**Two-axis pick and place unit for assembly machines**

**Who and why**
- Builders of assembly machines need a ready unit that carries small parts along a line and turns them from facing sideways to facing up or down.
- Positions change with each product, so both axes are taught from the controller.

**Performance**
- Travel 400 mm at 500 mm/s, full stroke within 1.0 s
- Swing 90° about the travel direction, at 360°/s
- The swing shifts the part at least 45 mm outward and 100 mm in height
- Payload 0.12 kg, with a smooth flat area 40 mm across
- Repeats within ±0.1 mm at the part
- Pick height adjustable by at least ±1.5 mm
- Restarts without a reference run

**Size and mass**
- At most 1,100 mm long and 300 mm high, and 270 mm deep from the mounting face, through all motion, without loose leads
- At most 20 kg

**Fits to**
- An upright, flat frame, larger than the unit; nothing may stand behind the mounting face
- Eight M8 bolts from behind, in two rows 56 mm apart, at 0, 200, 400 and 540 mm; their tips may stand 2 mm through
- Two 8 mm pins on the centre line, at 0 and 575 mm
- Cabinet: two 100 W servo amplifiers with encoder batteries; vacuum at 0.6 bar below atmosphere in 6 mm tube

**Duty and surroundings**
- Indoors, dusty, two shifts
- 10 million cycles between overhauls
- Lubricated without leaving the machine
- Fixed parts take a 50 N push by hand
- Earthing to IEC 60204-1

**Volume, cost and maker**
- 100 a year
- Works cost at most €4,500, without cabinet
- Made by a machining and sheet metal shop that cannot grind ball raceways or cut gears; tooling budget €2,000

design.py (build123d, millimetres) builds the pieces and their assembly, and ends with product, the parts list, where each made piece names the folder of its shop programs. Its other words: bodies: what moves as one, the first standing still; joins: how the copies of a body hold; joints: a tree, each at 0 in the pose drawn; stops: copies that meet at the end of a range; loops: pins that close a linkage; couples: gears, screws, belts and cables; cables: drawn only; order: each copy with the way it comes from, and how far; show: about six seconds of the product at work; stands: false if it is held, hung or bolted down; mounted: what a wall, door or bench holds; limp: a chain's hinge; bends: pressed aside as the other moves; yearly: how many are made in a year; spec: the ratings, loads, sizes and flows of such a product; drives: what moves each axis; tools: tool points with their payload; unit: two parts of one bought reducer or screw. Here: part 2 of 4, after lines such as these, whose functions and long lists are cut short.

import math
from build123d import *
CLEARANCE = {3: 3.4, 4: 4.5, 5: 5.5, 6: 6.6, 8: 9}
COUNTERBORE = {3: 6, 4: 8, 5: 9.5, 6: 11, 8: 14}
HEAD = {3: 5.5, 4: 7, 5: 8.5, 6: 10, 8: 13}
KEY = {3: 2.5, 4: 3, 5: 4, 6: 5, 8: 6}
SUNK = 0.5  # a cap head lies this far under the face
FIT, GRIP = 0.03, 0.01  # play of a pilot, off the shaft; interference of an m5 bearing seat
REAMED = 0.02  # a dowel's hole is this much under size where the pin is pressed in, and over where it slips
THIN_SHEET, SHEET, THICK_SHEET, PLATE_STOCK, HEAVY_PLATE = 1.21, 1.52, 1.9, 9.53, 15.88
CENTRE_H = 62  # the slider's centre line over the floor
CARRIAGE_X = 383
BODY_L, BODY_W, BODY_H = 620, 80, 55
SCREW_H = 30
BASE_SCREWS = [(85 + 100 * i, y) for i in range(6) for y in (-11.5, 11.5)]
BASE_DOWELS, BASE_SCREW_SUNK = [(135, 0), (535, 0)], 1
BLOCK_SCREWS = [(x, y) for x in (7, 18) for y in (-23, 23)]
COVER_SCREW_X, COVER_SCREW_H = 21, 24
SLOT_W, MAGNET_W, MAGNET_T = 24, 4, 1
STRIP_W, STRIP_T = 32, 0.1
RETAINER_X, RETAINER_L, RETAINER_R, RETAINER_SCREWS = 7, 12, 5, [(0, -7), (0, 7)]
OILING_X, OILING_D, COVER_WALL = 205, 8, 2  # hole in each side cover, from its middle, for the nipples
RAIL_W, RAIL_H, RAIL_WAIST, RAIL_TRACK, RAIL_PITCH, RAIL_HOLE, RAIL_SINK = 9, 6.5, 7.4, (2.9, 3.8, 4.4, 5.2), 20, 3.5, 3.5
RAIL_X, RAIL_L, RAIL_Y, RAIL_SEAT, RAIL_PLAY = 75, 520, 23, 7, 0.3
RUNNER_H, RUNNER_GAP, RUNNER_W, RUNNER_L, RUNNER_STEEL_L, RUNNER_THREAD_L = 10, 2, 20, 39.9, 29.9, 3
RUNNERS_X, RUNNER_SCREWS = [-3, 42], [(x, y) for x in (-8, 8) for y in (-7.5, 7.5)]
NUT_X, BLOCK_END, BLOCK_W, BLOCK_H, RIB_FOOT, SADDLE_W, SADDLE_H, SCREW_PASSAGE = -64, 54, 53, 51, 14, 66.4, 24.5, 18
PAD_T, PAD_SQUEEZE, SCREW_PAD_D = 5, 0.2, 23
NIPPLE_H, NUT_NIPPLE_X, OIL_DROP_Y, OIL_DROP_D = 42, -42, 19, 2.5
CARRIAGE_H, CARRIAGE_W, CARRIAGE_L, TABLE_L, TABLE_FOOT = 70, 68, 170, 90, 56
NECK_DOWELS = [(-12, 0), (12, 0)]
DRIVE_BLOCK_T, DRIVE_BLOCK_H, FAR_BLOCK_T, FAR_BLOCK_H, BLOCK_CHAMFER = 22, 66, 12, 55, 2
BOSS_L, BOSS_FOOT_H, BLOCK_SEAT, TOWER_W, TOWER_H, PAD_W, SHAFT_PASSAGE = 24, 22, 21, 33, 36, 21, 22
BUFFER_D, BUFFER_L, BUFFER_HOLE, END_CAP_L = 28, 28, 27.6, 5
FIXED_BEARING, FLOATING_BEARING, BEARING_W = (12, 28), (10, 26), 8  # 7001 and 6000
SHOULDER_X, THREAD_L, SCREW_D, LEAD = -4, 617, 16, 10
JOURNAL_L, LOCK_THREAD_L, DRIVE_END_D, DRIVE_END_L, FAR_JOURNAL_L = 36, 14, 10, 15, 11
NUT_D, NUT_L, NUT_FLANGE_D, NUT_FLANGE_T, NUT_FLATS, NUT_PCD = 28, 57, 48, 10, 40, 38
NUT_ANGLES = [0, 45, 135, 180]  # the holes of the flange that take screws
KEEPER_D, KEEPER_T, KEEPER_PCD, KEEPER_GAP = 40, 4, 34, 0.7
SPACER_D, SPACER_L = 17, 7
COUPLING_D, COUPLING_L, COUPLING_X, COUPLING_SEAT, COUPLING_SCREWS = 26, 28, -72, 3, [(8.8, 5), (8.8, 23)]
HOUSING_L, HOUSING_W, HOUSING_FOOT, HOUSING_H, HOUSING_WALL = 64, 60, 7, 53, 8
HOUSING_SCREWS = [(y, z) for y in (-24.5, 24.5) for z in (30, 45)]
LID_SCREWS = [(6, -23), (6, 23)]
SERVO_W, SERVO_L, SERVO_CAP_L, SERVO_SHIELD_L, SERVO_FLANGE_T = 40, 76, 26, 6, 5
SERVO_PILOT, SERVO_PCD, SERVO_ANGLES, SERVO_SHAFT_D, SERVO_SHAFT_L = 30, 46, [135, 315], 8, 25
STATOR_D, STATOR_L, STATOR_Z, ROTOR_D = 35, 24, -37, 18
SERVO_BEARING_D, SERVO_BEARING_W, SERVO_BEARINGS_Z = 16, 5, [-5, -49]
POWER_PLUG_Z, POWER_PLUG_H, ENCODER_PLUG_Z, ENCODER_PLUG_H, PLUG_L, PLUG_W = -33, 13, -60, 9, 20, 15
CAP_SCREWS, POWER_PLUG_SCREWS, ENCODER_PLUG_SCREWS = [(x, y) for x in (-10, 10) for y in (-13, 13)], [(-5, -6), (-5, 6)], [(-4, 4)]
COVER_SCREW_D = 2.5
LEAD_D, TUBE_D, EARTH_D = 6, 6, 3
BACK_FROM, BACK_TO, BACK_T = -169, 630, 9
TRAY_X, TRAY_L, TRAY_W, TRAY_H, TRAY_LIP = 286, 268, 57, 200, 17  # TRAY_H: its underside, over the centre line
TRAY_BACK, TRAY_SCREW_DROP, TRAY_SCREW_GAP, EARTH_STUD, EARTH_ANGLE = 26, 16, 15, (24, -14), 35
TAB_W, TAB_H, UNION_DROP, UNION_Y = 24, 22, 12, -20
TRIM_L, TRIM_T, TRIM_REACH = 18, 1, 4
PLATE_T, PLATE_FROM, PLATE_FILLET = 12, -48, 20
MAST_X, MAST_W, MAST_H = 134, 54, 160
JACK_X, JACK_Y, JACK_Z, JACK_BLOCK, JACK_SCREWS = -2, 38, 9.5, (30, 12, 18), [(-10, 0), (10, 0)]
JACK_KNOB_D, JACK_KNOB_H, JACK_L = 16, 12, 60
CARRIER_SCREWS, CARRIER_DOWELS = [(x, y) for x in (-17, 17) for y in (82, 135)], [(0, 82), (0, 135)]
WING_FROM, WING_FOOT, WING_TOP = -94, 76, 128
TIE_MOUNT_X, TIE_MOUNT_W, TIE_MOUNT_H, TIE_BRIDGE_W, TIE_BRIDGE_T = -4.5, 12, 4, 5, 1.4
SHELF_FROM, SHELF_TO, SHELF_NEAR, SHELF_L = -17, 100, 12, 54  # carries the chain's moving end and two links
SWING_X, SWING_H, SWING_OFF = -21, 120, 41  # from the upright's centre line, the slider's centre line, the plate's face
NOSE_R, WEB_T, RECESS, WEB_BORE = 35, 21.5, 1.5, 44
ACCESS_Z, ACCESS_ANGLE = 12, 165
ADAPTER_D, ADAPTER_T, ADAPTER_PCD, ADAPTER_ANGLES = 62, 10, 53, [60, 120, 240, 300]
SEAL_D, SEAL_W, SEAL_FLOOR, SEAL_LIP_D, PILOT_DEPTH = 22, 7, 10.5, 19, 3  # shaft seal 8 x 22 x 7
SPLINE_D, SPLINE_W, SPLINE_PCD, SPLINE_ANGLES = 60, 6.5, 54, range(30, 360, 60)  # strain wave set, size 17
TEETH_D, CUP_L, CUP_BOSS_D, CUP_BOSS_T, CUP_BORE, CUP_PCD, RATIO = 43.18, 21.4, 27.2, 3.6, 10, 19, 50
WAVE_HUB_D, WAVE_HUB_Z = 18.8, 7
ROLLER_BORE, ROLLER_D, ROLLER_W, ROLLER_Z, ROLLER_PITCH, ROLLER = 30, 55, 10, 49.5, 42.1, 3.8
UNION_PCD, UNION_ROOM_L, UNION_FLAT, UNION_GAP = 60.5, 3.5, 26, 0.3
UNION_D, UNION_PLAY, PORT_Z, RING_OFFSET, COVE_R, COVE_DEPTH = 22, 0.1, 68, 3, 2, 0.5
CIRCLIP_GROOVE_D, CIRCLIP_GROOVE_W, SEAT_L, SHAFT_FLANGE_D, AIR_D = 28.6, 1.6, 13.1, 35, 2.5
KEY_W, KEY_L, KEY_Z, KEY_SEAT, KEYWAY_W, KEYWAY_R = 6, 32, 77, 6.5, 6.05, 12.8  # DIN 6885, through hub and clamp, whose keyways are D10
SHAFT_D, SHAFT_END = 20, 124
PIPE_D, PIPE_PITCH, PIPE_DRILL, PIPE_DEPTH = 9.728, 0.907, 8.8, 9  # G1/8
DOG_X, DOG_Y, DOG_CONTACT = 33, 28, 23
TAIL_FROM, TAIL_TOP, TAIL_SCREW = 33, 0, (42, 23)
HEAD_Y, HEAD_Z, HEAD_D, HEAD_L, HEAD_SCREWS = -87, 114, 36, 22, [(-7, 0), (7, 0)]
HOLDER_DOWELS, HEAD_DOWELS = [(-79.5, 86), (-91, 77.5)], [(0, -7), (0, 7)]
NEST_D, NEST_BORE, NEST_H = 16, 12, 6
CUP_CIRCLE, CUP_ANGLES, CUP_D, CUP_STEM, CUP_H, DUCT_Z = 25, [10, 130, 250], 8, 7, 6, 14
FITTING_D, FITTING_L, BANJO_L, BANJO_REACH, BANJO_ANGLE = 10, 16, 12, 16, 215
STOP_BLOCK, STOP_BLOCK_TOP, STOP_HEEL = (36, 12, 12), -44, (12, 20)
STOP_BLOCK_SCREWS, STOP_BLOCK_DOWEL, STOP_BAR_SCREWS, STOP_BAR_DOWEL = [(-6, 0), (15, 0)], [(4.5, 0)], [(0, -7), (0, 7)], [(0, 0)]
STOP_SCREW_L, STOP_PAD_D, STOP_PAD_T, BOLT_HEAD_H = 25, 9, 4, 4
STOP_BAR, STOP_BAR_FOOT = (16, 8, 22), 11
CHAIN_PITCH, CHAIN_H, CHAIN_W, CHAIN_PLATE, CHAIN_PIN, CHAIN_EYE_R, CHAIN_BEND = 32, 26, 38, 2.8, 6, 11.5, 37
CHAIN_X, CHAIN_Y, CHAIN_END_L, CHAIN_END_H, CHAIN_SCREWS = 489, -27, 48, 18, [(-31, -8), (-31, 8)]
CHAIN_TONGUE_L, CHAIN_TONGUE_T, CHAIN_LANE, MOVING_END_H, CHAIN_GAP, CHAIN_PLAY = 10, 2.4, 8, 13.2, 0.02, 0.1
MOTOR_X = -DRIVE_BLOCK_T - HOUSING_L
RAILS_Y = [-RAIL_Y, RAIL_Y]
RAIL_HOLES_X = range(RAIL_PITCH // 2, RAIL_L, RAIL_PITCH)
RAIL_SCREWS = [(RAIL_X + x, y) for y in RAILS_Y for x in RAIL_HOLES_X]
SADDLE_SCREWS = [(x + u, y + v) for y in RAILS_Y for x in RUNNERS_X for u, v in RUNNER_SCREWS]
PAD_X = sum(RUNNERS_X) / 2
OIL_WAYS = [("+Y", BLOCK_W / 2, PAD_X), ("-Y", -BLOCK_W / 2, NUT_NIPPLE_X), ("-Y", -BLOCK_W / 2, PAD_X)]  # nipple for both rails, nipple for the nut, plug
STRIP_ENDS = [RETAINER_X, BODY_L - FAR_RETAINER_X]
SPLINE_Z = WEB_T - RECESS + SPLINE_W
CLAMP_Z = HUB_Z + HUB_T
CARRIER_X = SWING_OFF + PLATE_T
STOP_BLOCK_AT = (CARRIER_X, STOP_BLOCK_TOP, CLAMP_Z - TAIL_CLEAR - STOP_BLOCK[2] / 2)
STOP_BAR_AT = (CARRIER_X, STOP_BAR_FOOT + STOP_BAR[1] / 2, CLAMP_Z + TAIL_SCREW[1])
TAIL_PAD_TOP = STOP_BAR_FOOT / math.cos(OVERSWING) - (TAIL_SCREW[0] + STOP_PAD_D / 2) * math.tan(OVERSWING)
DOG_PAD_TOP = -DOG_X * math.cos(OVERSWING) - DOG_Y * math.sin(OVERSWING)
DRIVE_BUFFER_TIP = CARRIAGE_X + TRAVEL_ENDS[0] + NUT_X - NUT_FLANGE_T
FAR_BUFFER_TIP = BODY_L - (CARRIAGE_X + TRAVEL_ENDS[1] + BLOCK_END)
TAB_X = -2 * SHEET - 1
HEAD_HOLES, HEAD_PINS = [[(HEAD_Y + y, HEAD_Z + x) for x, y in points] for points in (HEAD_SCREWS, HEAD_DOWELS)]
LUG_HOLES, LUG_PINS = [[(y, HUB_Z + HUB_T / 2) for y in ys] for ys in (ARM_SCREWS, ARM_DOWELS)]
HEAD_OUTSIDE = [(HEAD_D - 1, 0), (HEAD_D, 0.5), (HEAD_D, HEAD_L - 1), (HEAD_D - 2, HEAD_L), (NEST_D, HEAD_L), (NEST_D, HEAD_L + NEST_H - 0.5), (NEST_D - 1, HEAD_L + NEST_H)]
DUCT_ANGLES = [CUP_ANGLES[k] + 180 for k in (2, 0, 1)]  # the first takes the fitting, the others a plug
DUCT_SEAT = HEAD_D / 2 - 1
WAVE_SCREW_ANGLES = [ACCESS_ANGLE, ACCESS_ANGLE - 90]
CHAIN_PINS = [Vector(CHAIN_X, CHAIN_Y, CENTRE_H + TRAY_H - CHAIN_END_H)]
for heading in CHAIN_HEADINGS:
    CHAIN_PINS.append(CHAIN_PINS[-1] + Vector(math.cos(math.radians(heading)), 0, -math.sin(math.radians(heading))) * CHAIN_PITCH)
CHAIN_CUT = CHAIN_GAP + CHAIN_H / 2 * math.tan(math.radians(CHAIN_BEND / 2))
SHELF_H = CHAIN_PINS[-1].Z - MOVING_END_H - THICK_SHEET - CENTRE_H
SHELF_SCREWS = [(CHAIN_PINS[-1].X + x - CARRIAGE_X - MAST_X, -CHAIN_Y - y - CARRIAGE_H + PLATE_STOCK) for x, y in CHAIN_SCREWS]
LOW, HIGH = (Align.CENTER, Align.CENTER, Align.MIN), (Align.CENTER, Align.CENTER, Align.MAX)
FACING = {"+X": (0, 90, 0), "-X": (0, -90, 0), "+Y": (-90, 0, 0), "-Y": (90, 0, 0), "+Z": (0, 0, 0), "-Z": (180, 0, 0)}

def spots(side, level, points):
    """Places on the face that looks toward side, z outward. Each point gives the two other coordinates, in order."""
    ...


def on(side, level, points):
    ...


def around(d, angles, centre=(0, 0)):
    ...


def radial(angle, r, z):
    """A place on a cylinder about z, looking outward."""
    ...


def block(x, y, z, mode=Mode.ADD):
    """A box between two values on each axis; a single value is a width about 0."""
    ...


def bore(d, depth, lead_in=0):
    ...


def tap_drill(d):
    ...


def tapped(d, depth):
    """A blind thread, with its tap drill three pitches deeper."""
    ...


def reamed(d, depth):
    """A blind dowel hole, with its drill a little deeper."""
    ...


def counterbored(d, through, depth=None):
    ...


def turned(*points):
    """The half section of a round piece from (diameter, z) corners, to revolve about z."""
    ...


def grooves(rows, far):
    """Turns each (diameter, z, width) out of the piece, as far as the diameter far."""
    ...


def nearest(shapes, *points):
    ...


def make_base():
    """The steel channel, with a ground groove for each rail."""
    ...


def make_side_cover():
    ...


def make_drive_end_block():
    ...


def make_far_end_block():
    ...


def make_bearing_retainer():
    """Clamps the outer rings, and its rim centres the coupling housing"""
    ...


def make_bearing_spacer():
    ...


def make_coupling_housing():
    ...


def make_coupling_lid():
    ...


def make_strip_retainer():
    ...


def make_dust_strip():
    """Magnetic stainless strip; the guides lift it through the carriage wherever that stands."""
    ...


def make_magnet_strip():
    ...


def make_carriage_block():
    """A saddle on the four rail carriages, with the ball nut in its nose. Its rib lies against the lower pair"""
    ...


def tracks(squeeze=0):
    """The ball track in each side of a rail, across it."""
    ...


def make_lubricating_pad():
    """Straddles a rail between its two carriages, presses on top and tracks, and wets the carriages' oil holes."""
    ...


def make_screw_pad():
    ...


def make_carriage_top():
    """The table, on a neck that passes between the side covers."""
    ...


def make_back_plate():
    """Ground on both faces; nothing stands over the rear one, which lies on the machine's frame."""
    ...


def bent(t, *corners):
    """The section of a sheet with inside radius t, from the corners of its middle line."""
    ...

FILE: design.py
def make_head():
    """Three ducts cross at its middle and reach the three cups."""
    with BuildPart() as head:
        revolve(turned((0, 0), *HEAD_OUTSIDE, (NEST_BORE, HEAD_L + NEST_H), (NEST_BORE, HEAD_L - 2), (0, HEAD_L - 2)), Axis.Z)
        with on("+Z", HEAD_L, around(CUP_CIRCLE, CUP_ANGLES)):
            bore(5, 5)
            bore(tap_drill(5), HEAD_L - DUCT_Z + 2.5)
        with Locations(radial(DUCT_ANGLES[0], HEAD_D / 2, DUCT_Z)):
            bore(FITTING_D + 1, HEAD_D / 2 - DUCT_SEAT)
        with Locations(*[radial(a, HEAD_D / 2, DUCT_Z) for a in DUCT_ANGLES]):
            bore(5, 6.5)
            bore(tap_drill(5), (HEAD_D + CUP_CIRCLE) / 2)
        with on("-Z", 0, HEAD_SCREWS):
            tapped(4, 7)
        with on("-Z", 0, HEAD_DOWELS):
            reamed(4 + REAMED, 6.5)
    return head.part


def on_carrier(at, points):
    """From places about the swing axis to places on the stop carrier."""
    return [(SWING_X + at[2] + z, SWING_H + at[1] + y) for y, z in points]


CARRIER_BLOCK_SCREWS, CARRIER_BAR_SCREWS = on_carrier(STOP_BLOCK_AT, STOP_BLOCK_SCREWS), on_carrier(STOP_BAR_AT, STOP_BAR_SCREWS)
CARRIER_STOP_DOWELS = on_carrier(STOP_BLOCK_AT, STOP_BLOCK_DOWEL) + on_carrier(STOP_BAR_AT, STOP_BAR_DOWEL)
TUBE_HOLE, TUBE_HOLE_D = (SWING_X + PORT_Z, SWING_H), 11


def make_stop_carrier():
    """Stands behind the reducer and holds both swing stops"""
    edge, foot, waist = MAST_W / 2, SWING_H + STOP_BLOCK_TOP - STOP_BLOCK[1] - 2, SWING_H + 14
    (bar_from, top), (bar_to, _) = on_carrier(STOP_BAR_AT, [(STOP_BAR[1] / 2, side * STOP_BAR[2] / 2) for side in (-1, 1)])
    knee = SWING_X + CLAMP_Z + 2
    with BuildPart() as carrier:
        with BuildSketch() as outline:
            Polygon((-edge, foot + 12), (edge, foot + 12), (edge + 12, foot), (knee, foot), (knee, waist - 45), (bar_to, waist - 12), (bar_to, top), (bar_from, top),
                    (bar_from - 11, waist), (edge, waist), (edge, MAST_H), (-edge, MAST_H), align=None)
            fillet(nearest(outline.vertices(), (edge, waist), (edge, foot + 12), (knee, waist - 45), (bar_from - 11, waist)), 5)
            with Locations(TUBE_HOLE):
                Circle(TUBE_HOLE_D / 2, mode=Mode.SUBTRACT)
        extrude(amount=-PLATE_STOCK)
        for d, points in ((CLEARANCE[5], CARRIER_SCREWS + CARRIER_BLOCK_SCREWS), (CLEARANCE[4], CARRIER_BAR_SCREWS), (4 - REAMED, CARRIER_DOWELS + CARRIER_STOP_DOWELS)):
            with on("+Z", 0, points):
                bore(d, PLATE_STOCK)
    return carrier.part


def make_stop_block():
    """An arm for the 90 degree stop screw, on a dowelled heel"""
    (length, height, width), (heel_t, heel_h) = STOP_BLOCK, STOP_HEEL
    with BuildPart() as stop:
        with BuildSketch() as side:
            Polygon((-length, 0), (-length, -height), (0, -height), (0, heel_h), (-heel_t, heel_h), (-heel_t, 0), align=None)
            fillet(nearest(side.vertices(), (-heel_t, 0)), 5)
        extrude(amount=width / 2, both=True)
        with on("+X", 0, STOP_BLOCK_SCREWS):
            tapped(5, 8)
        with on("+X", 0, STOP_BLOCK_DOWEL):
            reamed(4 + REAMED, 6.5)
        with on("+Y", 0, [(DOG_CONTACT - CARRIER_X, 0)]):
            bore(6, height)
    return stop.part


def make_stop_bar():
    length, height, width = STOP_BAR
    with BuildPart() as stop:
        block((-length, 0), height, width)
        with on("+X", 0, STOP_BAR_SCREWS):
            tapped(4, 7.6)
        with on("+X", 0, STOP_BAR_DOWEL):
            reamed(4 + REAMED, 6.5)
    return stop.part


def make_chain_bracket():
    """A leg behind the upright, a wing behind the motor and a shelf that the chain's lower run lies on."""
    t, edge, knee = THICK_SHEET, MAST_W / 2, SHELF_H + 2 * THICK_SHEET + 2
    with BuildPart() as bracket:
        with BuildSketch() as leg:
            Polygon((SHELF_FROM, knee), (edge, knee), (edge, MAST_H), (-edge, MAST_H), (-edge, WING_TOP), (WING_FROM, WING_TOP), (WING_FROM, WING_FOOT),
                    (SHELF_FROM, WING_FOOT), align=None)
            chamfer(nearest(leg.vertices(), (WING_FROM, WING_TOP), (WING_FROM, WING_FOOT)), 6)
            fillet(nearest(leg.vertices(), (-edge, WING_TOP)), 3)
            with Locations(*CARRIER_SCREWS):
                Circle(CLEARANCE[5] / 2, mode=Mode.SUBTRACT)
        extrude(amount=-t)
        shelf = bent(t, (knee, -t / 2), (SHELF_H + t / 2, -t / 2), (SHELF_H + t / 2, -SHELF_L))
        extrude(Plane.YZ.offset(SHELF_FROM) * shelf, amount=edge - SHELF_FROM, dir=(1, 0, 0))
        block((edge, SHELF_TO), (SHELF_H, SHELF_H + t), (-SHELF_L, -SHELF_NEAR))
        with on("+Y", SHELF_H + t, SHELF_SCREWS):
            bore(CLEARANCE[3], t)
    return bracket.part


# ---------------------------------------------------------------- bought: servo


def servo_outline(width, ears):
    """A square with scooped corners; the flange keeps two of them as ears."""
    with BuildSketch() as outline:
        RectangleRounded(width, width, 3)
        with Locations(*around(SERVO_PCD + 3, [a for a in range(45, 360, 90) if not (ears and a in SERVO_ANGLES)])):
            Circle(5.4, mode=Mode.SUBTRACT)
    return outline.sketch


def make_servo_frame():
    """Front flange, housing and rear end shield."""
    back = SERVO_CAP_L - SERVO_L
    with BuildPart() as frame:
        extrude(servo_outline(SERVO_W, True), amount=-SERVO_FLANGE_T)
        extrude(servo_outline(SERVO_W - 0.6, False), amount=back)
        extrude(Plane.XY.offset(back) * servo_outline(SERVO_W, False), amount=SERVO_SHIELD_L)
        Cylinder((SERVO_PILOT - 0.02) / 2, 2.5, align=LOW)
        with Locations(*around(SERVO_PCD, SERVO_ANGLES)):
            bore(CLEARANCE[4], SERVO_FLANGE_T)
        with Locations((0, 0, -SERVO_FLANGE_T - 1)):
            bore(STATOR_D, -back - SERVO_SHIELD_L - SERVO_FLANGE_T - 1)
        Hole(SERVO_SHAFT_D / 2 + 1)
        with Locations(*[(0, 0, z + SERVO_BEARING_W) for z in SERVO_BEARINGS_Z]):
            bore(SERVO_BEARING_D, SERVO_BEARING_W)
    return frame.part


def make_servo_stator():
    """Nine wound teeth"""
    with BuildPart() as stator:
        Cylinder(STATOR_D / 2, STATOR_L, align=LOW)
        Hole(ROTOR_D / 2 + 0.3)
        with PolarLocations(ROTOR_D / 2 + 1, 9, start_angle=20):
            Box(4, 1.5, 2 * STATOR_L, mode=Mode.SUBTRACT)
        with Locations((0, 0, STATOR_L / 2)), PolarLocations(13.2, 9):  # end windings
            Box(5, 6.5, STATOR_L + 9)
    return stator.part


def make_servo_rotor():
    """Shaft, magnet drum and code disc."""
    disc = SERVO_CAP_L - SERVO_L - 6
    with BuildPart() as rotor:
        with Locations((0, 0, disc)):
            Cylinder(SERVO_SHAFT_D / 2, SERVO_SHAFT_L - disc, align=LOW)
            Cylinder(12, 1, align=HIGH)
        chamfer(rotor.faces().sort_by(Axis.Z)[-1].edges(), 0.7)
        with Locations((0, 0, STATOR_Z)):
            Cylinder(ROTOR_D / 2, STATOR_L, align=LOW)
        with Locations((0, 0, SERVO_BEARINGS_Z[0])):  # shoulders between the bearings
            Cylinder(SERVO_SHAFT_D / 2 + 0.7, SERVO_BEARINGS_Z[0] - SERVO_BEARINGS_Z[1] - SERVO_BEARING_W, align=HIGH)
    return rotor.part


def make_servo_bearing():  # 688
    with BuildPart() as bearing:
        Cylinder(SERVO_BEARING_D / 2, SERVO_BEARING_W, align=LOW)
        Hole(SERVO_SHAFT_D / 2 + 0.01)
    return bearing.part


def make_servo_encoder_board():
    with BuildPart() as board:
        Cylinder(17, 1.6, align=HIGH)
        with Locations((0, 9, 0)):  # optical head over the code disc
            Box(8, 5, 2, align=LOW)
        with Locations((0, 3, -1.6)):
            Box(10, 10, 1.5, align=HIGH)
        with Locations((0, -11, -1.6)):
            Box(12, 4, 5, align=HIGH)
    return board.part


def make_servo_encoder_cap():
    with BuildPart() as cap:
        extrude(servo_outline(SERVO_W - 1, False), amount=-SERVO_CAP_L)
        chamfer(cap.faces().sort_by(Axis.Z)[0].edges(), 1)
        bore(34, SERVO_CAP_L - 3)
        with on("-Z", -SERVO_CAP_L, CAP_SCREWS):
            bore(COVER_SCREW_D, COVER_SCREW_D)
    return cap.part


def servo_plug(height, screws):
    """A keyed plug on the motor's underside, with its lead leaving toward the rear."""
    with BuildPart() as plug:
        block(PLUG_W, (-height, 0), PLUG_L)
        chamfer(plug.edges().filter_by(Axis.X).group_by(Axis.Y)[0].sort_by(Axis.Z)[-1], height / 2)
        fillet(plug.edges().filter_by(Axis.Z).group_by(Axis.Y)[0], 1.5)
        with on("-X", -PLUG_W / 2, screws):
            bore(COVER_SCREW_D, COVER_SCREW_D)
    return plug.part


def make_servo_power_plug():
    return servo_plug(POWER_PLUG_H, POWER_PLUG_SCREWS)


def make_servo_encoder_plug():
    return servo_plug(ENCODER_PLUG_H, ENCODER_PLUG_SCREWS)


def make_servo_cover_screw():
    """Pan head with a cross recess, on encoder cap and plugs; its shank is drawn short"""
    d = COVER_SCREW_D
    with BuildPart() as screw:
        revolve(turned((0, -d), (d, -d), (d, 0), (4.4, 0), (4.4, 1), (3.2, 1.6), (0, 1.6)), Axis.Z)
        for size in ((2.4, 0.6), (0.6, 2.4)):
            block(*size, (0.6, 1.6), Mode.SUBTRACT)
    return screw.part


# ---------------------------------------------------------------- bought: drive parts


def make_guide_rail():
    with BuildPart() as rail:
        block((0, RAIL_L), RAIL_W, (0, RAIL_H))
        chamfer(rail.edges().filter_by(Axis.X).group_by(Axis.Z)[-1], 0.3)
        extrude(Plane.YZ * tracks(), amount=RAIL_L, dir=(1, 0, 0), mode=Mode.SUBTRACT)
        with on("+Z", RAIL_H, [(x, 0) for x in RAIL_HOLES_X]):
            bore(RAIL_HOLE, RAIL_H)
            bore(COUNTERBORE[3], RAIL_SINK)
    return rail.part


def make_guide_carriage():
    """A steel block between two end caps. Each row of preloaded balls is drawn as a ridge that fills its track"""
    with BuildPart() as runner:
        block(RUNNER_STEEL_L, RUNNER_W, (RUNNER_GAP, RUNNER_H))
        block(RUNNER_L, RUNNER_W - 0.6, (RUNNER_GAP, RUNNER_H - 0.4))
        block(RUNNER_L, RAIL_W + RAIL_PLAY, (0, RAIL_H + RAIL_PLAY / 2), Mode.SUBTRACT)
        extrude(Plane.YZ * tracks(), amount=RUNNER_STEEL_L / 2, both=True)
        with on("+Z", RUNNER_H, RUNNER_SCREWS):
            bore(3, RUNNER_THREAD_L)
    return runner.part


def make_ball_screw():
    """With ends for a fixed and a floating bearing; the rolled 16 x 10 thread is drawn at its major diameter"""
    j, k, end = FIXED_BEARING[0], FLOATING_BEARING[0] + GRIP, -JOURNAL_L - DRIVE_END_L
    relief, groove = LOCK_THREAD_L - JOURNAL_L, THREAD_L + BEARING_W
    with BuildPart() as screw:
        revolve(turned((0, end), (DRIVE_END_D - 1, end), (DRIVE_END_D, end + 0.5), (DRIVE_END_D, -JOURNAL_L), (j, -JOURNAL_L), (j, relief), (j - 1.4, relief),
                       (j - 1.4, relief + 1.5), (j + GRIP, relief + 1.5), (j + GRIP, 0), (SCREW_D, 0), (SCREW_D, THREAD_L - 0.8), (SCREW_D - 1.6, THREAD_L), (k, THREAD_L), (k, groove),
                       (9.6, groove), (9.6, groove + 1.1), (k, groove + 1.1), (k, THREAD_L + FAR_JOURNAL_L - 0.5), (k - 1, THREAD_L + FAR_JOURNAL_L), (0, THREAD_L + FAR_JOURNAL_L)), Axis.Z)
    return screw.part


def make_ball_nut():
    with BuildPart() as nut:
        Cylinder(NUT_FLANGE_D / 2, NUT_FLANGE_T, align=HIGH)
        Box(NUT_FLANGE_D, NUT_FLATS, NUT_FLANGE_T, align=HIGH, mode=Mode.INTERSECT)
        with Locations(*around(NUT_PCD, NUT_ANGLES + [225, 315])):
            Hole(CLEARANCE[5] / 2)
        Cylinder((NUT_D - 0.02) / 2, NUT_L - NUT_FLANGE_T, align=LOW)
        chamfer(nut.edges().filter_by(GeomType.CIRCLE).sort_by(Axis.Z)[-1], 0.8)
        Hole(SCREW_D / 2)
        grooves([(NUT_D - 2, NUT_NIPPLE_X - NUT_X - 2, 4)], NUT_D + 1)  # oil groove, with a hole to the balls
        with Locations(radial(90, NUT_D / 2, NUT_NIPPLE_X - NUT_X)):
            bore(2, NUT_D / 2)
    return nut.part


def inner_ring(d, outside):
    """Of a ball bearing, with its balls."""
    mid, ball = (d + outside) / 4, (outside - d) / 3.6
    with BuildPart() as ring:
        Cylinder(mid - 0.33 * ball, BEARING_W, align=LOW)
        with Locations((0, 0, BEARING_W / 2)), PolarLocations(mid, 8):
            Sphere(ball / 2)
        Hole(d / 2)
    return ring.part


def outer_ring(d, outside):
    mid, ball = (d + outside) / 4, (outside - d) / 3.6
    with BuildPart() as ring:
        Cylinder(outside / 2, BEARING_W, align=LOW)
        chamfer(ring.edges().filter_by(GeomType.CIRCLE), 0.3)
        Hole(mid + 0.33 * ball)
        with Locations((0, 0, BEARING_W / 2)):
            Torus(mid, ball / 2 + 0.02, mode=Mode.SUBTRACT)
    return ring.part


def make_fixed_bearing_inner_ring():
    return inner_ring(*FIXED_BEARING)


def make_fixed_bearing_outer_ring():
    return outer_ring(*FIXED_BEARING)


def make_floating_bearing_inner_ring():
    return inner_ring(*FLOATING_BEARING)


def make_floating_bearing_outer_ring():
    return outer_ring(*FLOATING_BEARING)


def make_coupling():
    """Two clamping hubs, a middle ring and two disc packs"""
    hub, d, disc, r = 10, COUPLING_D, COUPLING_D - 3, COUPLING_D / 2
    with BuildPart() as coupling:
        revolve(turned((SERVO_SHAFT_D, 0), (d, 0), (d, hub), (disc, hub), (disc, hub + 2), (d, hub + 2), (d, COUPLING_L - hub - 2), (disc, COUPLING_L - hub - 2),
                       (disc, COUPLING_L - hub), (d, COUPLING_L - hub), (d, COUPLING_L), (DRIVE_END_D, COUPLING_L), (DRIVE_END_D, COUPLING_L - hub - 1),
                       (12, COUPLING_L - hub - 1), (12, hub + 1), (SERVO_SHAFT_D, hub + 1)), Axis.Z)
        for _, z in COUPLING_SCREWS:
            block(1, (0, r), (z - hub / 2, z + hub / 2), Mode.SUBTRACT)
        with on("-X", -r, COUPLING_SCREWS):
            counterbored(3, r, r - COUPLING_SEAT)
            bore(3, d)
    return coupling.part


def make_circular_spline():
    with BuildPart() as ring:
        Cylinder((SPLINE_D - 0.02) / 2, SPLINE_W, align=HIGH)
        chamfer(ring.edges().filter_by(GeomType.CIRCLE), 0.4)
        Hole(0.501 * TEETH_D)  # the fine teeth are drawn as a smooth face
        with PolarLocations(SPLINE_PCD / 2, 12):
            Hole(3.5 / 2)
    return ring.part


def make_flexspline():
    d, t = 0.993 * TEETH_D, 0.012 * TEETH_D
    with BuildPart() as cup:
        revolve(turned((CUP_BORE, CUP_L), (CUP_BOSS_D, CUP_L), (CUP_BOSS_D, CUP_L - t / 2), (d - 8 * t, CUP_L - t / 2), (d - t, CUP_L - 4 * t), (d - t, t), (d, 0), (d, -SPLINE_W),
                       (d - 3 * t, -SPLINE_W), (d - 3 * t, CUP_L - 4.5 * t), (d - 9 * t, CUP_L - 1.5 * t), (CUP_BOSS_D, CUP_L - 1.5 * t), (CUP_BOSS_D, CUP_L - CUP_BOSS_T),
                       (CUP_BORE, CUP_L - CUP_BOSS_T)), Axis.Z)
        with PolarLocations(CUP_PCD / 2, 6):
            Hole(CLEARANCE[5] / 2)
    return cup.part


def make_wave_generator():
    """Cam with its thin bearing, on a long Oldham hub for the motor's shaft; the oval is drawn round and the hub as one with it"""
    ball, mid = 0.07 * TEETH_D, 0.41 * TEETH_D
    with BuildPart() as cam:
        Cylinder(0.475 * TEETH_D, SPLINE_W - 0.3, align=HIGH)
        with BuildSketch(Plane.XY.offset(-SPLINE_W)):  # gap between the races
            Circle(mid + 0.4 * ball)
            Circle(mid - 0.4 * ball, mode=Mode.SUBTRACT)
        extrude(amount=SPLINE_W / 2, mode=Mode.SUBTRACT)
        with Locations((0, 0, -SPLINE_W / 2)), PolarLocations(mid, 23):
            Sphere(ball / 2)
        Cylinder(WAVE_HUB_D / 2, SPLINE_Z - WAVE_HUB_Z, align=HIGH)
        with on("-Z", WAVE_HUB_Z - SPLINE_Z, [(0, 0)]):  # the shaft's end stops on the floor of this bore
            bore(SERVO_SHAFT_D, RECESS - ADAPTER_T + SERVO_SHAFT_L - WAVE_HUB_Z)
        with Locations(*[radial(a, WAVE_HUB_D / 2, ACCESS_Z - SPLINE_Z) for a in WAVE_SCREW_ANGLES]):
            bore(4, WAVE_HUB_D / 2)
    return cam.part


def make_roller_bearing_outer_ring():
    p, h, c = ROLLER_PITCH + 0.5, ROLLER / math.sqrt(2), ROLLER_W / 2
    with BuildPart() as ring:
        revolve(turned((p, 0), (ROLLER_D - 0.8, 0), (ROLLER_D, 0.4), (ROLLER_D, ROLLER_W - 0.4), (ROLLER_D - 0.8, ROLLER_W), (p, ROLLER_W), (p, c + h), (p + 2 * h, c), (p, c - h)), Axis.Z)
    return ring.part


def make_roller_bearing_inner_ring():
    """The row of crossed rollers is drawn as one ridge"""
    p, h, c = ROLLER_PITCH, ROLLER / math.sqrt(2), ROLLER_W / 2
    with BuildPart() as ring:
        revolve(turned((ROLLER_BORE + 0.8, 0), (p - 0.5, 0), (p - 0.5, c - h), (p, c - h), (p + 2 * h, c), (p, c + h), (p - 0.5, c + h), (p - 0.5, ROLLER_W),
                       (ROLLER_BORE + 0.8, ROLLER_W), (ROLLER_BORE, ROLLER_W - 0.4), (ROLLER_BORE, 0.4)), Axis.Z)
    return ring.part


def circlip(groove, t, width, lug):
    """DIN 471."""
    inner = groove / 2
    with BuildPart() as ring:
        with BuildSketch():
            with Locations((0, 0.2 * width)):
                Circle(inner + 0.8 * width)
            with Locations((0, -0.6 * inner)):
                Rectangle(2.7 * lug, inner + lug, align=(Align.CENTER, Align.MAX))
            Circle(inner + lug, mode=Mode.INTERSECT)
            Circle(inner, mode=Mode.SUBTRACT)
            Rectangle(0.8 * lug, inner + 2 * lug, align=(Align.CENTER, Align.MAX), mode=Mode.SUBTRACT)
            with Locations((-0.88 * lug, 0.2 * lug - inner - lug / 2), (0.88 * lug, 0.2 * lug - inner - lug / 2)):
                Circle(0.2 * lug, mode=Mode.SUBTRACT)
        extrude(amount=t)
    return ring.part


def make_screw_circlip():
    return circlip(9.6, 1, 1.8, 3.3)


def make_shaft_circlip():
    return circlip(CIRCLIP_GROOVE_D, 1.5, 3.5, 5)


def o_ring(inside, cord):
    with BuildPart() as ring:
        Torus((inside + cord) / 2, cord / 2)
    return ring.part


def make_input_shaft_seal():
    """Its sprung lip and open side face the grease, at +z"""
    d, w = SERVO_SHAFT_D, SEAL_W
    with BuildPart() as seal:
        revolve(turned((SEAL_D - 1, 0), (SEAL_D, 0.7), (SEAL_D, w - 0.7), (SEAL_D - 1, w), (SEAL_D - 3.4, w), (SEAL_D - 3.9, 2), (d + 4.2, 2), (d + 3.5, 3), (d + 5.6, 4.2),
                       (d + 5.6, 5.2), (d + 4.2, 6.6), (d + 3.2, 6.6), (d, 5), (d + 2.9, 2), (d + 3.1, 0)), Axis.Z)
    return seal.part


def make_shaft_key():
    with BuildPart() as key:
        with BuildSketch():
            SlotOverall(KEY_L, KEY_W)
        extrude(amount=KEY_W)
        chamfer(key.faces().sort_by(Axis.Z)[-1].edges(), 0.3)
    return key.part


def make_end_cap():
    """Steel cup in a rubber skin"""
    d = FLOATING_BEARING[1] + 0.2
    with BuildPart() as cap:
        revolve(turned((0, 0), (d, 0), (d, 1 - END_CAP_L), (d - 1, -END_CAP_L), (d - 4, -END_CAP_L), (d - 4, -2), (0, -2)), Axis.Z)
    return cap.part


def make_oiling_plug():
    d, t = OILING_D, COVER_WALL
    with BuildPart() as plug:
        revolve(turned((0, 0.8), (d + 1, 0.8), (d + 2, 0), (d, 0), (d, -t), (d + 1, -t), (d - 0.6, -t - 1.4), (d - 3, -t - 1.4), (d - 3, -0.4), (0, -0.4)), Axis.Z)
    return plug.part


def make_stop_pad():
    """The urethane head of a stop screw"""
    with BuildPart() as pad:
        Cylinder(STOP_PAD_D / 2, STOP_PAD_T, align=LOW)
    return pad.part


def make_buffer():
    with BuildPart() as buffer:
        Cylinder(BUFFER_D / 2, BUFFER_L, align=HIGH)
        chamfer(buffer.edges().filter_by(GeomType.CIRCLE), 0.6)
        Hole(SCREW_PASSAGE / 2)
    return buffer.part


def make_grease_nipple():
    with BuildPart() as nipple:
        revolve(turned((1, -4), (4, -4), (4, 0), (2.5, 0), (2.5, 4.5), (3.5, 5), (3.5, 6), (2, 7), (1, 7)), Axis.Z)
        hexagon(6, 3, 1)
    return nipple.part


# ---------------------------------------------------------------- bought: air, chain and ties


def hexagon(flats, height, hole=0, mode=Mode.ADD):
    face = Face(Wire.make_polygon(around(flats / math.cos(math.pi / 6), range(0, 360, 60))))
    extrude(face - Face(Wire.make_circle(hole / 2)) if hole else face, amount=height, dir=(0, 0, 1), mode=mode)


def make_air_fitting():
    """Push-in, M5, with a hexagon socket inside."""
    with BuildPart() as fitting:
        revolve(turned((AIR_D, -4), (4.2, -4), (5, -3.6), (5, 0), (FITTING_D - 2, 0), (FITTING_D, 1), (FITTING_D, FITTING_L - 2.5), (8, FITTING_L - 2.5), (8, FITTING_L - 1.3),
                       (FITTING_D, FITTING_L - 1.3), (FITTING_D, FITTING_L), (TUBE_D + 0.2, FITTING_L), (TUBE_D + 0.2, 3), (AIR_D, 3)), Axis.Z)
    return fitting.part


def make_banjo_body():
    with BuildPart() as banjo:
        Cylinder(PIPE_D / 2, 6.5, align=HIGH)
        Cylinder(7, BANJO_L, align=LOW)
        Cylinder(5, BANJO_L + 6, align=LOW)
        with Locations(radial(0, BANJO_REACH, BANJO_L / 2)):
            Cylinder(FITTING_D / 2, BANJO_REACH, align=HIGH)
            bore(TUBE_D + 0.2, BANJO_REACH - 5)
            bore(4, BANJO_REACH)
        with Locations((0, 0, BANJO_L - 3)):
            bore(5, 2 * BANJO_L)
    return banjo.part


def make_banjo_cap():
    with BuildPart() as cap:
        revolve(turned((0, 6), (10 - 2 * GRIP, 6), (10 - 2 * GRIP, 0), (15.5, 0), (15.5, 10), (10, 14), (7, 16), (0, 16)), Axis.Z)
    return cap.part


def make_bulkhead_union():
    """Push-in at both ends; its hexagon bears on z = 0."""
    with BuildPart() as union:
        with Locations((0, 0, -12)):
            Cylinder(5, 26, align=LOW)
        hexagon(12, 3)
        Hole(2)
        for side, z in (("+Z", 14), ("-Z", -12)):
            with on(side, z, [(0, 0)]):
                bore(TUBE_D + 0.2, 11)
    return union.part


def make_cup_stem():
    with BuildPart() as stem:
        revolve(turned((1.8, -4.5), (4.2, -4.5), (5, -4.1), (5, CUP_STEM), (3.5, CUP_STEM), (3.5, CUP_STEM + 1.2), (4.4, CUP_STEM + 1.2), (3.5, CUP_STEM + 2.2),
                       (3.5, CUP_STEM + 2.5), (1.8, CUP_STEM + 2.5)), Axis.Z)
        hexagon(7, 3, 1.8)
    return stem.part


def make_suction_cup():
    with BuildPart() as cup:
        revolve(turned((3.5, 0), (5.5, 0), (5.5, 2), (6.8, CUP_H - 1.7), (CUP_D, CUP_H - 0.4), (CUP_D, CUP_H), (5.3, CUP_H - 1), (3.5, CUP_H - 1), (3.5, 2.2), (4.4, 1.2), (3.5, 1.2)), Axis.Z)
    return cup.part


def chain_cheeks(outline, outer):
    """Both side plates: the outer pair, or the inner pair that runs between the next link's."""
    face = CHAIN_W / 2 - (0 if outer else CHAIN_PLATE + 0.2)
    for side in (-1, 1):
        extrude(Plane.XZ.offset(side * face) * outline, amount=CHAIN_PLATE, dir=(0, side, 0))


def chain_pins(x, mode):
    with on("+Y", CHAIN_W / 2, [(x, 0)]), Locations((0, 0, 0), (0, 0, CHAIN_PLATE + 0.2 - CHAIN_W)):
        Cylinder(CHAIN_PIN / 2 + CHAIN_PLAY / 2 * (mode == Mode.SUBTRACT), CHAIN_PLATE + 0.2, align=HIGH, mode=mode)
    for side, y in (("+Y", CHAIN_W / 2), ("-Y", -CHAIN_W / 2)) if mode == Mode.ADD else ():  # a dimple in each pin
        with on(side, y, [(x, 0)]):
            bore(CHAIN_PIN / 2, 0.4)

def chain_plate(eye, hollow):
    """Butts on its neighbours: at the top when the chain is straight, below at its least radius."""
    h, gap, cut = CHAIN_H / 2, CHAIN_GAP, CHAIN_CUT
    with BuildSketch() as plate:
        Polygon((gap, h), (gap, 0), (cut, -h), (CHAIN_PITCH - cut, -h), (CHAIN_PITCH - gap, 0), (CHAIN_PITCH - gap, h), align=None)
        with Locations((eye, 0)):
            Circle(CHAIN_EYE_R)
        with Locations((hollow, 0)):
            Circle(CHAIN_EYE_R + 0.2, mode=Mode.SUBTRACT)
    return plate.sketch


def make_chain_link():
    """Eyes at x = 0, pins one pitch on."""
    h, inside = CHAIN_H / 2, CHAIN_W - 2 * CHAIN_PLATE
    with BuildPart() as link:
        chain_cheeks(chain_plate(0, CHAIN_PITCH), True)
        chain_cheeks(chain_plate(CHAIN_PITCH, 0), False)
        with Locations((CHAIN_PITCH / 2, 0, h - 1.2), (CHAIN_PITCH / 2, 0, 1.2 - h)):  # cross bars
            Box(14, inside, 2.4)
        with Locations(*[(CHAIN_PITCH / 2, side * (inside - 0.2) / 2, 0) for side in (-1, 1)]):
            Box(7, 0.2, CHAIN_H)
        chain_pins(0, Mode.SUBTRACT)
        chain_pins(CHAIN_PITCH, Mode.ADD)
    return link.part


def chain_end(outer, floor):
    """A locking end link: it butts on its neighbour as the links do. Its floor has two M3 inserts and a tongue that the cables are tied to."""
    h = CHAIN_H / 2
    with BuildSketch() as cheek:
        Circle(CHAIN_EYE_R)
        Polygon((-CHAIN_CUT, -h), (-CHAIN_GAP, 0), (-CHAIN_GAP, h), (-12, floor), (-CHAIN_END_L, floor), (-CHAIN_END_L, floor - 12), align=None)
    with BuildPart() as end:
        chain_cheeks(cheek.sketch, outer)
        block((-CHAIN_END_L, -16), CHAIN_W - 2 * CHAIN_PLATE - (0 if outer else 2 * CHAIN_PLATE), (floor - 6, floor))
        block((-CHAIN_END_L - CHAIN_TONGUE_L, 4 - CHAIN_END_L), 2 * CHAIN_LANE + LEAD_D, (LEAD_D / 2, LEAD_D / 2 + CHAIN_TONGUE_T))
        block((-CHAIN_END_L, 4 - CHAIN_END_L), 2 * CHAIN_LANE + LEAD_D, (LEAD_D / 2, floor))
        with on("+Z", floor, CHAIN_SCREWS):
            bore(3, 6)
        chain_pins(0, Mode.SUBTRACT if outer else Mode.ADD)
    return end.part


def make_chain_fixed_end():
    return chain_end(False, CHAIN_END_H)


def make_chain_moving_end():
    return chain_end(True, MOVING_END_H)


def make_motor_tie():
    """Holds the leads on the swing motor's top."""
    half, top = (SERVO_W - 0.6) / 2, SERVO_W / 2 + LEAD_D
    with BuildSketch() as bundle:
        Polygon((-half, -half), (half, -half), (half, half), (LEAD_D + 1, top + 0.5), (-LEAD_D - 1, top + 0.5), (-half, half), align=None)
    with BuildPart() as tie:
        extrude(offset(bundle.sketch, 1.1, mode=Mode.PRIVATE) - bundle.sketch, amount=1.8, both=True)
        block((-half + 1, -half + 6), (-half - 7, -half - 0.5), 5.5)
    return tie.part


def make_chain_tie():
    """Straps both leads and the tube to an end link's tongue"""
    half, top = CHAIN_LANE + LEAD_D / 2, LEAD_D / 2 + CHAIN_TONGUE_T
    with BuildSketch() as bundle:
        Polygon((-half, -LEAD_D / 2), (half, -LEAD_D / 2), (half, top), (-half, top), align=None)
        fillet(bundle.vertices().group_by(Axis.Y)[0], LEAD_D / 2)
    with BuildPart() as tie:
        extrude(offset(bundle.sketch, 1.1, mode=Mode.PRIVATE) - bundle.sketch, amount=1.8, both=True)
        block((half + 0.5, half + 5.5), (0, top), 5.5)
    return tie.part


def make_tie_mount():
    """Stuck on the upright's top; the tie passes under its bridge."""
    with BuildPart() as mount:
        block(TIE_MOUNT_W, TIE_MOUNT_W, (0, 1))
        block(TIE_BRIDGE_W, 8, (0, TIE_MOUNT_H))
        block(TIE_BRIDGE_W, 4, (1, TIE_MOUNT_H - TIE_BRIDGE_T), Mode.SUBTRACT)
    return mount.part


def make_upright_tie():
    half = [(TIE_BRIDGE_W / 2, -TIE_BRIDGE_T), (LEAD_D, 1), (LEAD_D, LEAD_D)]
    with BuildSketch() as bundle:
        Polygon(*half, *[(-x, y) for x, y in half[::-1]], align=None)
        fillet(bundle.vertices().group_by(Axis.Y)[-1], LEAD_D / 2)
    with BuildPart() as tie:
        extrude(offset(bundle.sketch, 1.1, mode=Mode.PRIVATE) - bundle.sketch, amount=1.8, both=True)
        block(4.5, (LEAD_D + 0.5, LEAD_D + 5), 5.5)
    return tie.part


def make_lead_tie():
    with BuildPart() as tie:
        with BuildSketch():
            SlotOverall(2 * LEAD_D + 3, LEAD_D + 2)
            with Locations((0, LEAD_D / 2 + 2)):
                Rectangle(4.5, 4)
            SlotOverall(2 * LEAD_D + 1, LEAD_D, mode=Mode.SUBTRACT)
        extrude(amount=1.8, both=True)
    return tie.part


def make_edge_trim():
    """Grips the edge of the tray's tab that the leads pass"""
    with BuildPart() as trim:
        block(SHEET + 2 * TRIM_T, (-TRIM_T, TRIM_REACH), (0, TRIM_L))
        fillet(trim.edges().filter_by(Axis.Z).group_by(Axis.Y)[0], 1.5 * TRIM_T)
        block(SHEET - 0.2, (0, TRIM_REACH), (0, TRIM_L), Mode.SUBTRACT)
    return trim.part


def make_earth_terminal():
    """Ring, neck and sleeved barrel, along x"""
    with BuildPart() as terminal:
        Cylinder(4, 0.75, align=LOW)
        block((0, 7.5), 2.8, (0, 0.75))
        Hole(4.3 / 2)
        with on("+X", 7, [(0, 1.65)]):
            Cylinder(4.3 / 2, 10, align=LOW)
        with on("+X", 17, [(0, 1.65)]):
            bore(EARTH_D + 0.3, 6)
    return terminal.part


# ---------------------------------------------------------------- bought: fasteners


def shank(d, length):
    tip = 0.12 * min(d, 5)
    return [(0, -length), (d - 2 * tip, -length), (d, tip - length)]


def socket(flats, top, depth):
    face = Face(Wire.make_polygon([(x, y, top) for x, y in around(flats / math.cos(math.pi / 6), range(0, 360, 60))]))
    extrude(face, amount=depth, dir=(0, 0, -1), mode=Mode.SUBTRACT)


def cap_screw(d, length):
    with BuildPart() as screw:
        revolve(turned(*shank(d, length), (d, 0), (HEAD[d], 0), (HEAD[d], 0.9 * d), (0.9 * HEAD[d], d), (0, d)), Axis.Z)
        socket(KEY[d], d, 0.55 * d)
    return screw.part


def button_screw(d, length):
    with BuildPart() as screw:
        revolve(turned(*shank(d, length), (d, 0), (1.9 * d, 0), (1.9 * d, 0.08 * d), (1.72 * d, 0.22 * d), (0.8 * d, 0.55 * d), (0, 0.55 * d)), Axis.Z)
        socket(KEY[d] - 0.5, 0.55 * d, 0.35 * d)
    return screw.part


def flat_screw(d, length):
    with BuildPart() as screw:
        revolve(turned(*shank(d, length), (d, -0.62 * d), (2.24 * d, 0), (0, 0)), Axis.Z)
        socket(0.63 * d, 0, 0.44 * d)
    return screw.part


def set_screw(d, length):
    with BuildPart() as screw:
        revolve(turned(*shank(d, length), (d, 0), (0, 0)), Axis.Z)
        socket(d / 2, 0, min(0.39 * length, 4))
    return screw.part


def hex_bolt(d, length):
    with BuildPart() as bolt:
        revolve(turned(*shank(d, length), (d, 0), (0, 0)), Axis.Z)
        hexagon(HEAD[d], BOLT_HEAD_H)
    return bolt.part


def make_upper_bracket_screw():
    """The reducer's case stands before its socket, so its head has flats too, for a spanner from above."""
    with BuildPart() as bolt:
        add(hex_bolt(6, 16))
        socket(KEY[5], BOLT_HEAD_H, 3)
    return bolt.part


def stud(d, length):
    with BuildPart() as piece:
        revolve(turned((0, 0), (d, 0), (d, length - 0.12 * d), (0.76 * d, length), (0, length)), Axis.Z)
    return piece.part


def nut(d, flats, height):
    with BuildPart() as piece:
        hexagon(flats, height, d)
    return piece.part


def ring(inside, outside, height):
    with BuildPart() as piece:
        Cylinder(outside / 2, height, align=LOW)
        Hole(inside / 2)
    return piece.part


def dowel(d, length):
    with BuildPart() as pin:
        Cylinder(d / 2, length, align=LOW)
        chamfer(pin.edges().filter_by(GeomType.CIRCLE), 0.1 * d)
    return pin.part


def diamond_pin(d, length):
    """Its upper half is relieved along x, so that it locates along y only. Its round lands are drawn flat"""
    with BuildPart() as pin:
        add(dowel(d, length))
        with BuildSketch(Plane.XY.offset(length / 2)):
            Rectangle(d, d)
            Polygon((0.38 * d, 0), *around(d - 0.01, [80, 100]), (-0.38 * d, 0), *around(d - 0.01, [260, 280]), align=None, mode=Mode.SUBTRACT)
        extrude(amount=length / 2, mode=Mode.SUBTRACT)
    return pin.part


def make_clinch_nut():
    with BuildPart() as piece:
        revolve(turned((4, -0.9), (5.4, -0.9), (5.4, 0), (7.9, 0), (7.9, 2), (4, 2)), Axis.Z)
    return piece.part


def make_jack_screw():
    with BuildPart() as screw:
        revolve(turned(*shank(6, JACK_L), (6, 0), (JACK_KNOB_D, 0), (JACK_KNOB_D, JACK_KNOB_H - 2), (JACK_KNOB_D - 4, JACK_KNOB_H), (0, JACK_KNOB_H)), Axis.Z)
    return screw.part


# ---------------------------------------------------------------- places

SLIDER = Location((0, 0, CENTRE_H), (90, 0, 0))
FAR_END = SLIDER * Location((BODY_L, 0, 0), (0, 0, 180))
CARRIAGE = SLIDER * Pos(CARRIAGE_X, 0, 0)
PLATE = CARRIAGE * Pos(0, 0, CARRIAGE_H)
MAST = PLATE * Pos(MAST_X, 0, 0)
JACK = MAST * Pos(JACK_X, JACK_Y, PLATE_T)
HOUSING = SLIDER * Pos(MOTOR_X, 0, 0)
TRAY = Pos(TRAY_X, 0, CENTRE_H + TRAY_H)
SCREW_AXIS = Pos(0, -SCREW_H, CENTRE_H) * Location(Plane.YZ)
SWING = Pos(CARRIAGE_X + MAST_X + SWING_X, -CARRIAGE_H - PLATE_T - SWING_OFF, CENTRE_H + SWING_H) * Location(Plane.YZ)
SERVOS = [SCREW_AXIS * Pos(0, 0, MOTOR_X), SWING * Pos(0, 0, RECESS - ADAPTER_T)]
CLAMP = SWING * Pos(0, 0, CLAMP_Z)
HEAD_AT = SWING * Location(Plane((0, HEAD_Y, HEAD_Z), (0, 0, 1), (-1, 0, 0)))
BANJO = SWING * Location((0, 0, SHAFT_END), (0, 0, BANJO_ANGLE))
BULKHEAD = TRAY * spots("-X", TAB_X, [(UNION_Y, -UNION_DROP)])[0]
SIDES = [SLIDER * Location((BODY_L / 2, 0, 0), (0, 0, a)) for a in (0, 180)]
RETAINERS = [SLIDER * Pos(x, 0, BODY_H + STRIP_T) for x in STRIP_ENDS]
OIL_PORTS = [CARRIAGE * spots(side, y, [(x, NIPPLE_H)])[0] for side, y, x in OIL_WAYS]
POWER_PLUGS = [s * Pos(0, 0.3 - SERVO_W / 2, POWER_PLUG_Z) for s in SERVOS]
ENCODER_PLUGS = [s * Pos(0, 0.5 - SERVO_W / 2, ENCODER_PLUG_Z - 1) for s in SERVOS]
COVER_SCREWS = [frame * p for servo, power, encoder in zip(SERVOS, POWER_PLUGS, ENCODER_PLUGS)
                for frame, places in ((servo, spots("-Z", -SERVO_L, CAP_SCREWS)), (power, spots("-X", -PLUG_W / 2, POWER_PLUG_SCREWS)),
                                      (encoder, spots("-X", -PLUG_W / 2, ENCODER_PLUG_SCREWS))) for p in places]
STOP_SCREW_H = STOP_PAD_T + BOLT_HEAD_H
STOP_SCREWS_AT = [CLAMP * spots("+Y", TAIL_PAD_TOP - STOP_SCREW_H, [TAIL_SCREW])[0], SWING * spots("+Y", DOG_PAD_TOP - STOP_SCREW_H, [(DOG_CONTACT, STOP_BLOCK_AT[2])])[0]]
CHAIN_ENDS = [Pos(CHAIN_PINS[0]), Location(CHAIN_PINS[-1], (180, 0, 0))]
EARTH = TRAY * spots("-Y", 0, [EARTH_STUD])[0] * Rot(0, 0, 180 + EARTH_ANGLE)
CUP_PLACES = [HEAD_AT * p for p in spots("+Z", HEAD_L, around(CUP_CIRCLE, CUP_ANGLES))]
FITTINGS = [SWING * spots("+X", UNION_FLAT, [(0, PORT_Z)])[0], HEAD_AT * radial(DUCT_ANGLES[0], DUCT_SEAT, DUCT_Z)]
# Each lap from hub to head, and the stop carrier, has a round and a diamond dowel
LAPS = [[frame * p for p in places] for frame, places in ((SWING, spots("+X", 0, LUG_PINS)), (SWING, spots("+X", 0, HOLDER_DOWELS)), (SWING, spots("-X", 0, HEAD_PINS)),
                                                          (MAST, spots("+Z", 0, CARRIER_DOWELS)))]
ROUND_PINS = [a for a, _ in LAPS] + [MAST * p for p in spots("+Z", 0, CARRIER_STOP_DOWELS)]
DIAMOND_PINS = [Location(Plane(b.position, b.position - a.position, Plane(b).z_dir)) for a, b in LAPS]
LEAD_TIES = [Location((399, -123, 166), (0, -25, 0)), Location((410, -123, 152.5), (0, -65, 0)) * Rot(0, 0, 90), Location((-189, -30, 58), (0, -20, 0))]
TIE_MOUNT = MAST * spots("+Y", MAST_H, [(TIE_MOUNT_X, PLATE_T / 2)])[0]


def screws(piece, frame, side, level, points):
    return [frame * place * piece for place in spots(side, level, points)]


def copies(piece, places):
    return [place * piece for place in places]


if __name__ == "__main__":
    assembly = Compound(children=[
        SLIDER * make_base(),  # Base-1
        SLIDER * make_back_plate(),  # Back plate-1
        *screws(flat_screw(8, 16), SLIDER, "-Z", BASE_SCREW_SUNK - BACK_T, BASE_SCREWS),  # Base screw
        *screws(dowel(8, 16), SLIDER, "+Z", -8.5, BASE_DOWELS[:1]),  # Dowel
        SLIDER * Pos(*BASE_DOWELS[1], -8.5) * diamond_pin(8, 16),  # Diamond pin-1
        SLIDER * make_drive_end_block(),  # Drive end block-1
        FAR_END * make_far_end_block(),  # Far end block-1
        *[s for end in (SLIDER, FAR_END) for s in screws(cap_screw(5, 20), end, "+Z", BLOCK_SEAT, BLOCK_SCREWS)],  # End block screw
        *screws(make_buffer(), SLIDER, "+X", DRIVE_BUFFER_TIP, [(0, SCREW_H)]),  # Buffer
        *screws(make_buffer(), FAR_END, "+X", FAR_BUFFER_TIP, [(0, SCREW_H)]),  # Buffer
        SCREW_AXIS * Pos(0, 0, BODY_L + FAR_BLOCK_T) * make_end_cap(),  # End cap-1
        SCREW_AXIS * Pos(0, 0, SHOULDER_X) * make_ball_screw(),  # Ball screw-1
        CARRIAGE * Location(Plane.YZ.offset(NUT_X)) * Pos(0, SCREW_H, 0) * make_ball_nut(),  # Ball nut-1
        *screws(cap_screw(5, 16), CARRIAGE, "-X", NUT_X - NUT_FLANGE_T, around(NUT_PCD, NUT_ANGLES, (0, SCREW_H))),  # Nut screw
        *copies(make_fixed_bearing_inner_ring(), [SCREW_AXIS * Pos(0, 0, SHOULDER_X - k * BEARING_W) for k in (1, 2)]),  # Fixed bearing inner ring
        *copies(make_fixed_bearing_outer_ring(), [SCREW_AXIS * Pos(0, 0, SHOULDER_X - k * BEARING_W) for k in (1, 2)]),  # Fixed bearing outer ring
        SCREW_AXIS * Location((0, 0, SHOULDER_X - 2 * BEARING_W), FACING["-Z"]) * make_bearing_retainer(),  # Bearing retainer-1
        *screws(cap_screw(3, 10), SCREW_AXIS, "-Z", -DRIVE_BLOCK_T - KEEPER_GAP - KEEPER_T, around(KEEPER_PCD, range(45, 360, 90))),  # Bearing retainer screw
        SCREW_AXIS * Pos(0, 0, SHOULDER_X - 2 * BEARING_W - SPACER_L) * make_bearing_spacer(),  # Bearing spacer-1
        SCREW_AXIS * Pos(0, 0, SHOULDER_X - 2 * BEARING_W - SPACER_L - 6) * nut(12, 18, 6),  # Bearing lock nut-1
        SCREW_AXIS * Pos(0, 0, SHOULDER_X + THREAD_L) * make_floating_bearing_inner_ring(),  # Floating bearing inner ring-1
        SCREW_AXIS * Pos(0, 0, SHOULDER_X + THREAD_L) * make_floating_bearing_outer_ring(),  # Floating bearing outer ring-1
        SCREW_AXIS * Pos(0, 0, SHOULDER_X + THREAD_L + BEARING_W) * make_screw_circlip(),  # Screw circlip-1
        SCREW_AXIS * Pos(0, 0, COUPLING_X) * make_coupling(),  # Coupling-1
        *screws(cap_screw(3, 10), SCREW_AXIS * Pos(0, 0, COUPLING_X), "-X", -COUPLING_SEAT, COUPLING_SCREWS),  # Coupling screw
        HOUSING * make_coupling_housing(),  # Coupling housing-1
        *screws(cap_screw(4, 25), SLIDER, "+X", -4 - SUNK, HOUSING_SCREWS),  # Housing screw
        HOUSING * Pos(0, 0, HOUSING_H) * make_coupling_lid(),  # Coupling lid-1
        *screws(button_screw(3, 6), HOUSING, "+Z", HOUSING_H + THIN_SHEET, LID_SCREWS),  # Lid screw
        *copies(make_servo_frame(), SERVOS),  # Servo frame
        *copies(make_servo_stator(), [s * Pos(0, 0, STATOR_Z) for s in SERVOS]),  # Servo stator
        *copies(make_servo_rotor(), SERVOS),  # Servo rotor
        *copies(make_servo_bearing(), [s * Pos(0, 0, z) for s in SERVOS for z in SERVO_BEARINGS_Z]),  # Servo bearing
        *copies(make_servo_encoder_board(), [s * Pos(0, 0, SERVO_CAP_L - SERVO_L - 10) for s in SERVOS]),  # Servo encoder board
        *copies(make_servo_encoder_cap(), [s * Pos(0, 0, SERVO_CAP_L - SERVO_L) for s in SERVOS]),  # Servo encoder cap
        *copies(make_servo_power_plug(), POWER_PLUGS),  # Servo power plug
        *copies(make_servo_encoder_plug(), ENCODER_PLUGS),  # Servo encoder plug
        *copies(make_servo_cover_screw(), COVER_SCREWS),  # Servo cover screw
        *[s for servo in SERVOS for s in screws(cap_screw(4, 10), servo, "-Z", -SERVO_FLANGE_T, around(SERVO_PCD, SERVO_ANGLES))],  # Servo screw
        *copies(make_side_cover(), SIDES),  # Side cover
        *copies(make_magnet_strip(), [s * Pos(0, (SLOT_W + MAGNET_W) / 2, BODY_H) for s in SIDES]),  # Magnet strip
        *[s for side in SIDES for s in screws(flat_screw(3, 6), side, "+Y", BODY_W / 2, [(k * (BODY_L / 2 - COVER_SCREW_X), COVER_SCREW_H) for k in (-1, 1)])],  # Side cover screw
        *[s for side in SIDES for s in screws(make_oiling_plug(), side, "+Y", BODY_W / 2, [(OILING_X, NIPPLE_H)])],  # Oiling plug
        SLIDER * make_dust_strip(),  # Dust strip-1
        *copies(make_strip_retainer(), RETAINERS),  # Strip retainer
        *[s for end in RETAINERS for s in screws(button_screw(4, 8), end, "+Z", SHEET, RETAINER_SCREWS)],  # Strip screw
        CARRIAGE * make_carriage_block(),  # Carriage block-1
        *screws(make_guide_rail(), SLIDER, "+Z", RAIL_SEAT, [(RAIL_X, y) for y in RAILS_Y]),  # Guide rail
        *screws(cap_screw(3, 8), SLIDER, "+Z", RAIL_SEAT + RAIL_H - RAIL_SINK, RAIL_SCREWS),  # Rail screw
        *screws(make_guide_carriage(), CARRIAGE, "+Z", RAIL_SEAT, [(x, y) for x in RUNNERS_X for y in RAILS_Y]),  # Guide carriage
        *screws(cap_screw(3, 10), CARRIAGE, "+Z", SADDLE_H, SADDLE_SCREWS),  # Saddle screw with thread lock
        *copies(make_lubricating_pad(), [CARRIAGE * Pos(PAD_X - PAD_T / 2, y, RAIL_SEAT) * Location(Plane.YZ) for y in RAILS_Y]),  # Lubricating pad
        SCREW_AXIS * Pos(0, 0, CARRIAGE_X + NUT_X + NUT_L - NUT_FLANGE_T) * make_screw_pad(),  # Screw pad-1
        *copies(make_grease_nipple(), OIL_PORTS[:2]),  # Grease nipple
        OIL_PORTS[2] * Pos(0, 0, -SUNK) * set_screw(4, 5),  # Oil way plug-1
        CARRIAGE * make_carriage_top(),  # Carriage top-1
        *screws(dowel(4, 12), CARRIAGE, "-Z", BLOCK_H + 6, NECK_DOWELS[:1]),  # Neck dowel
        *screws(diamond_pin(4, 12), CARRIAGE, "-Z", BLOCK_H + 6, NECK_DOWELS[1:]),  # Neck diamond pin
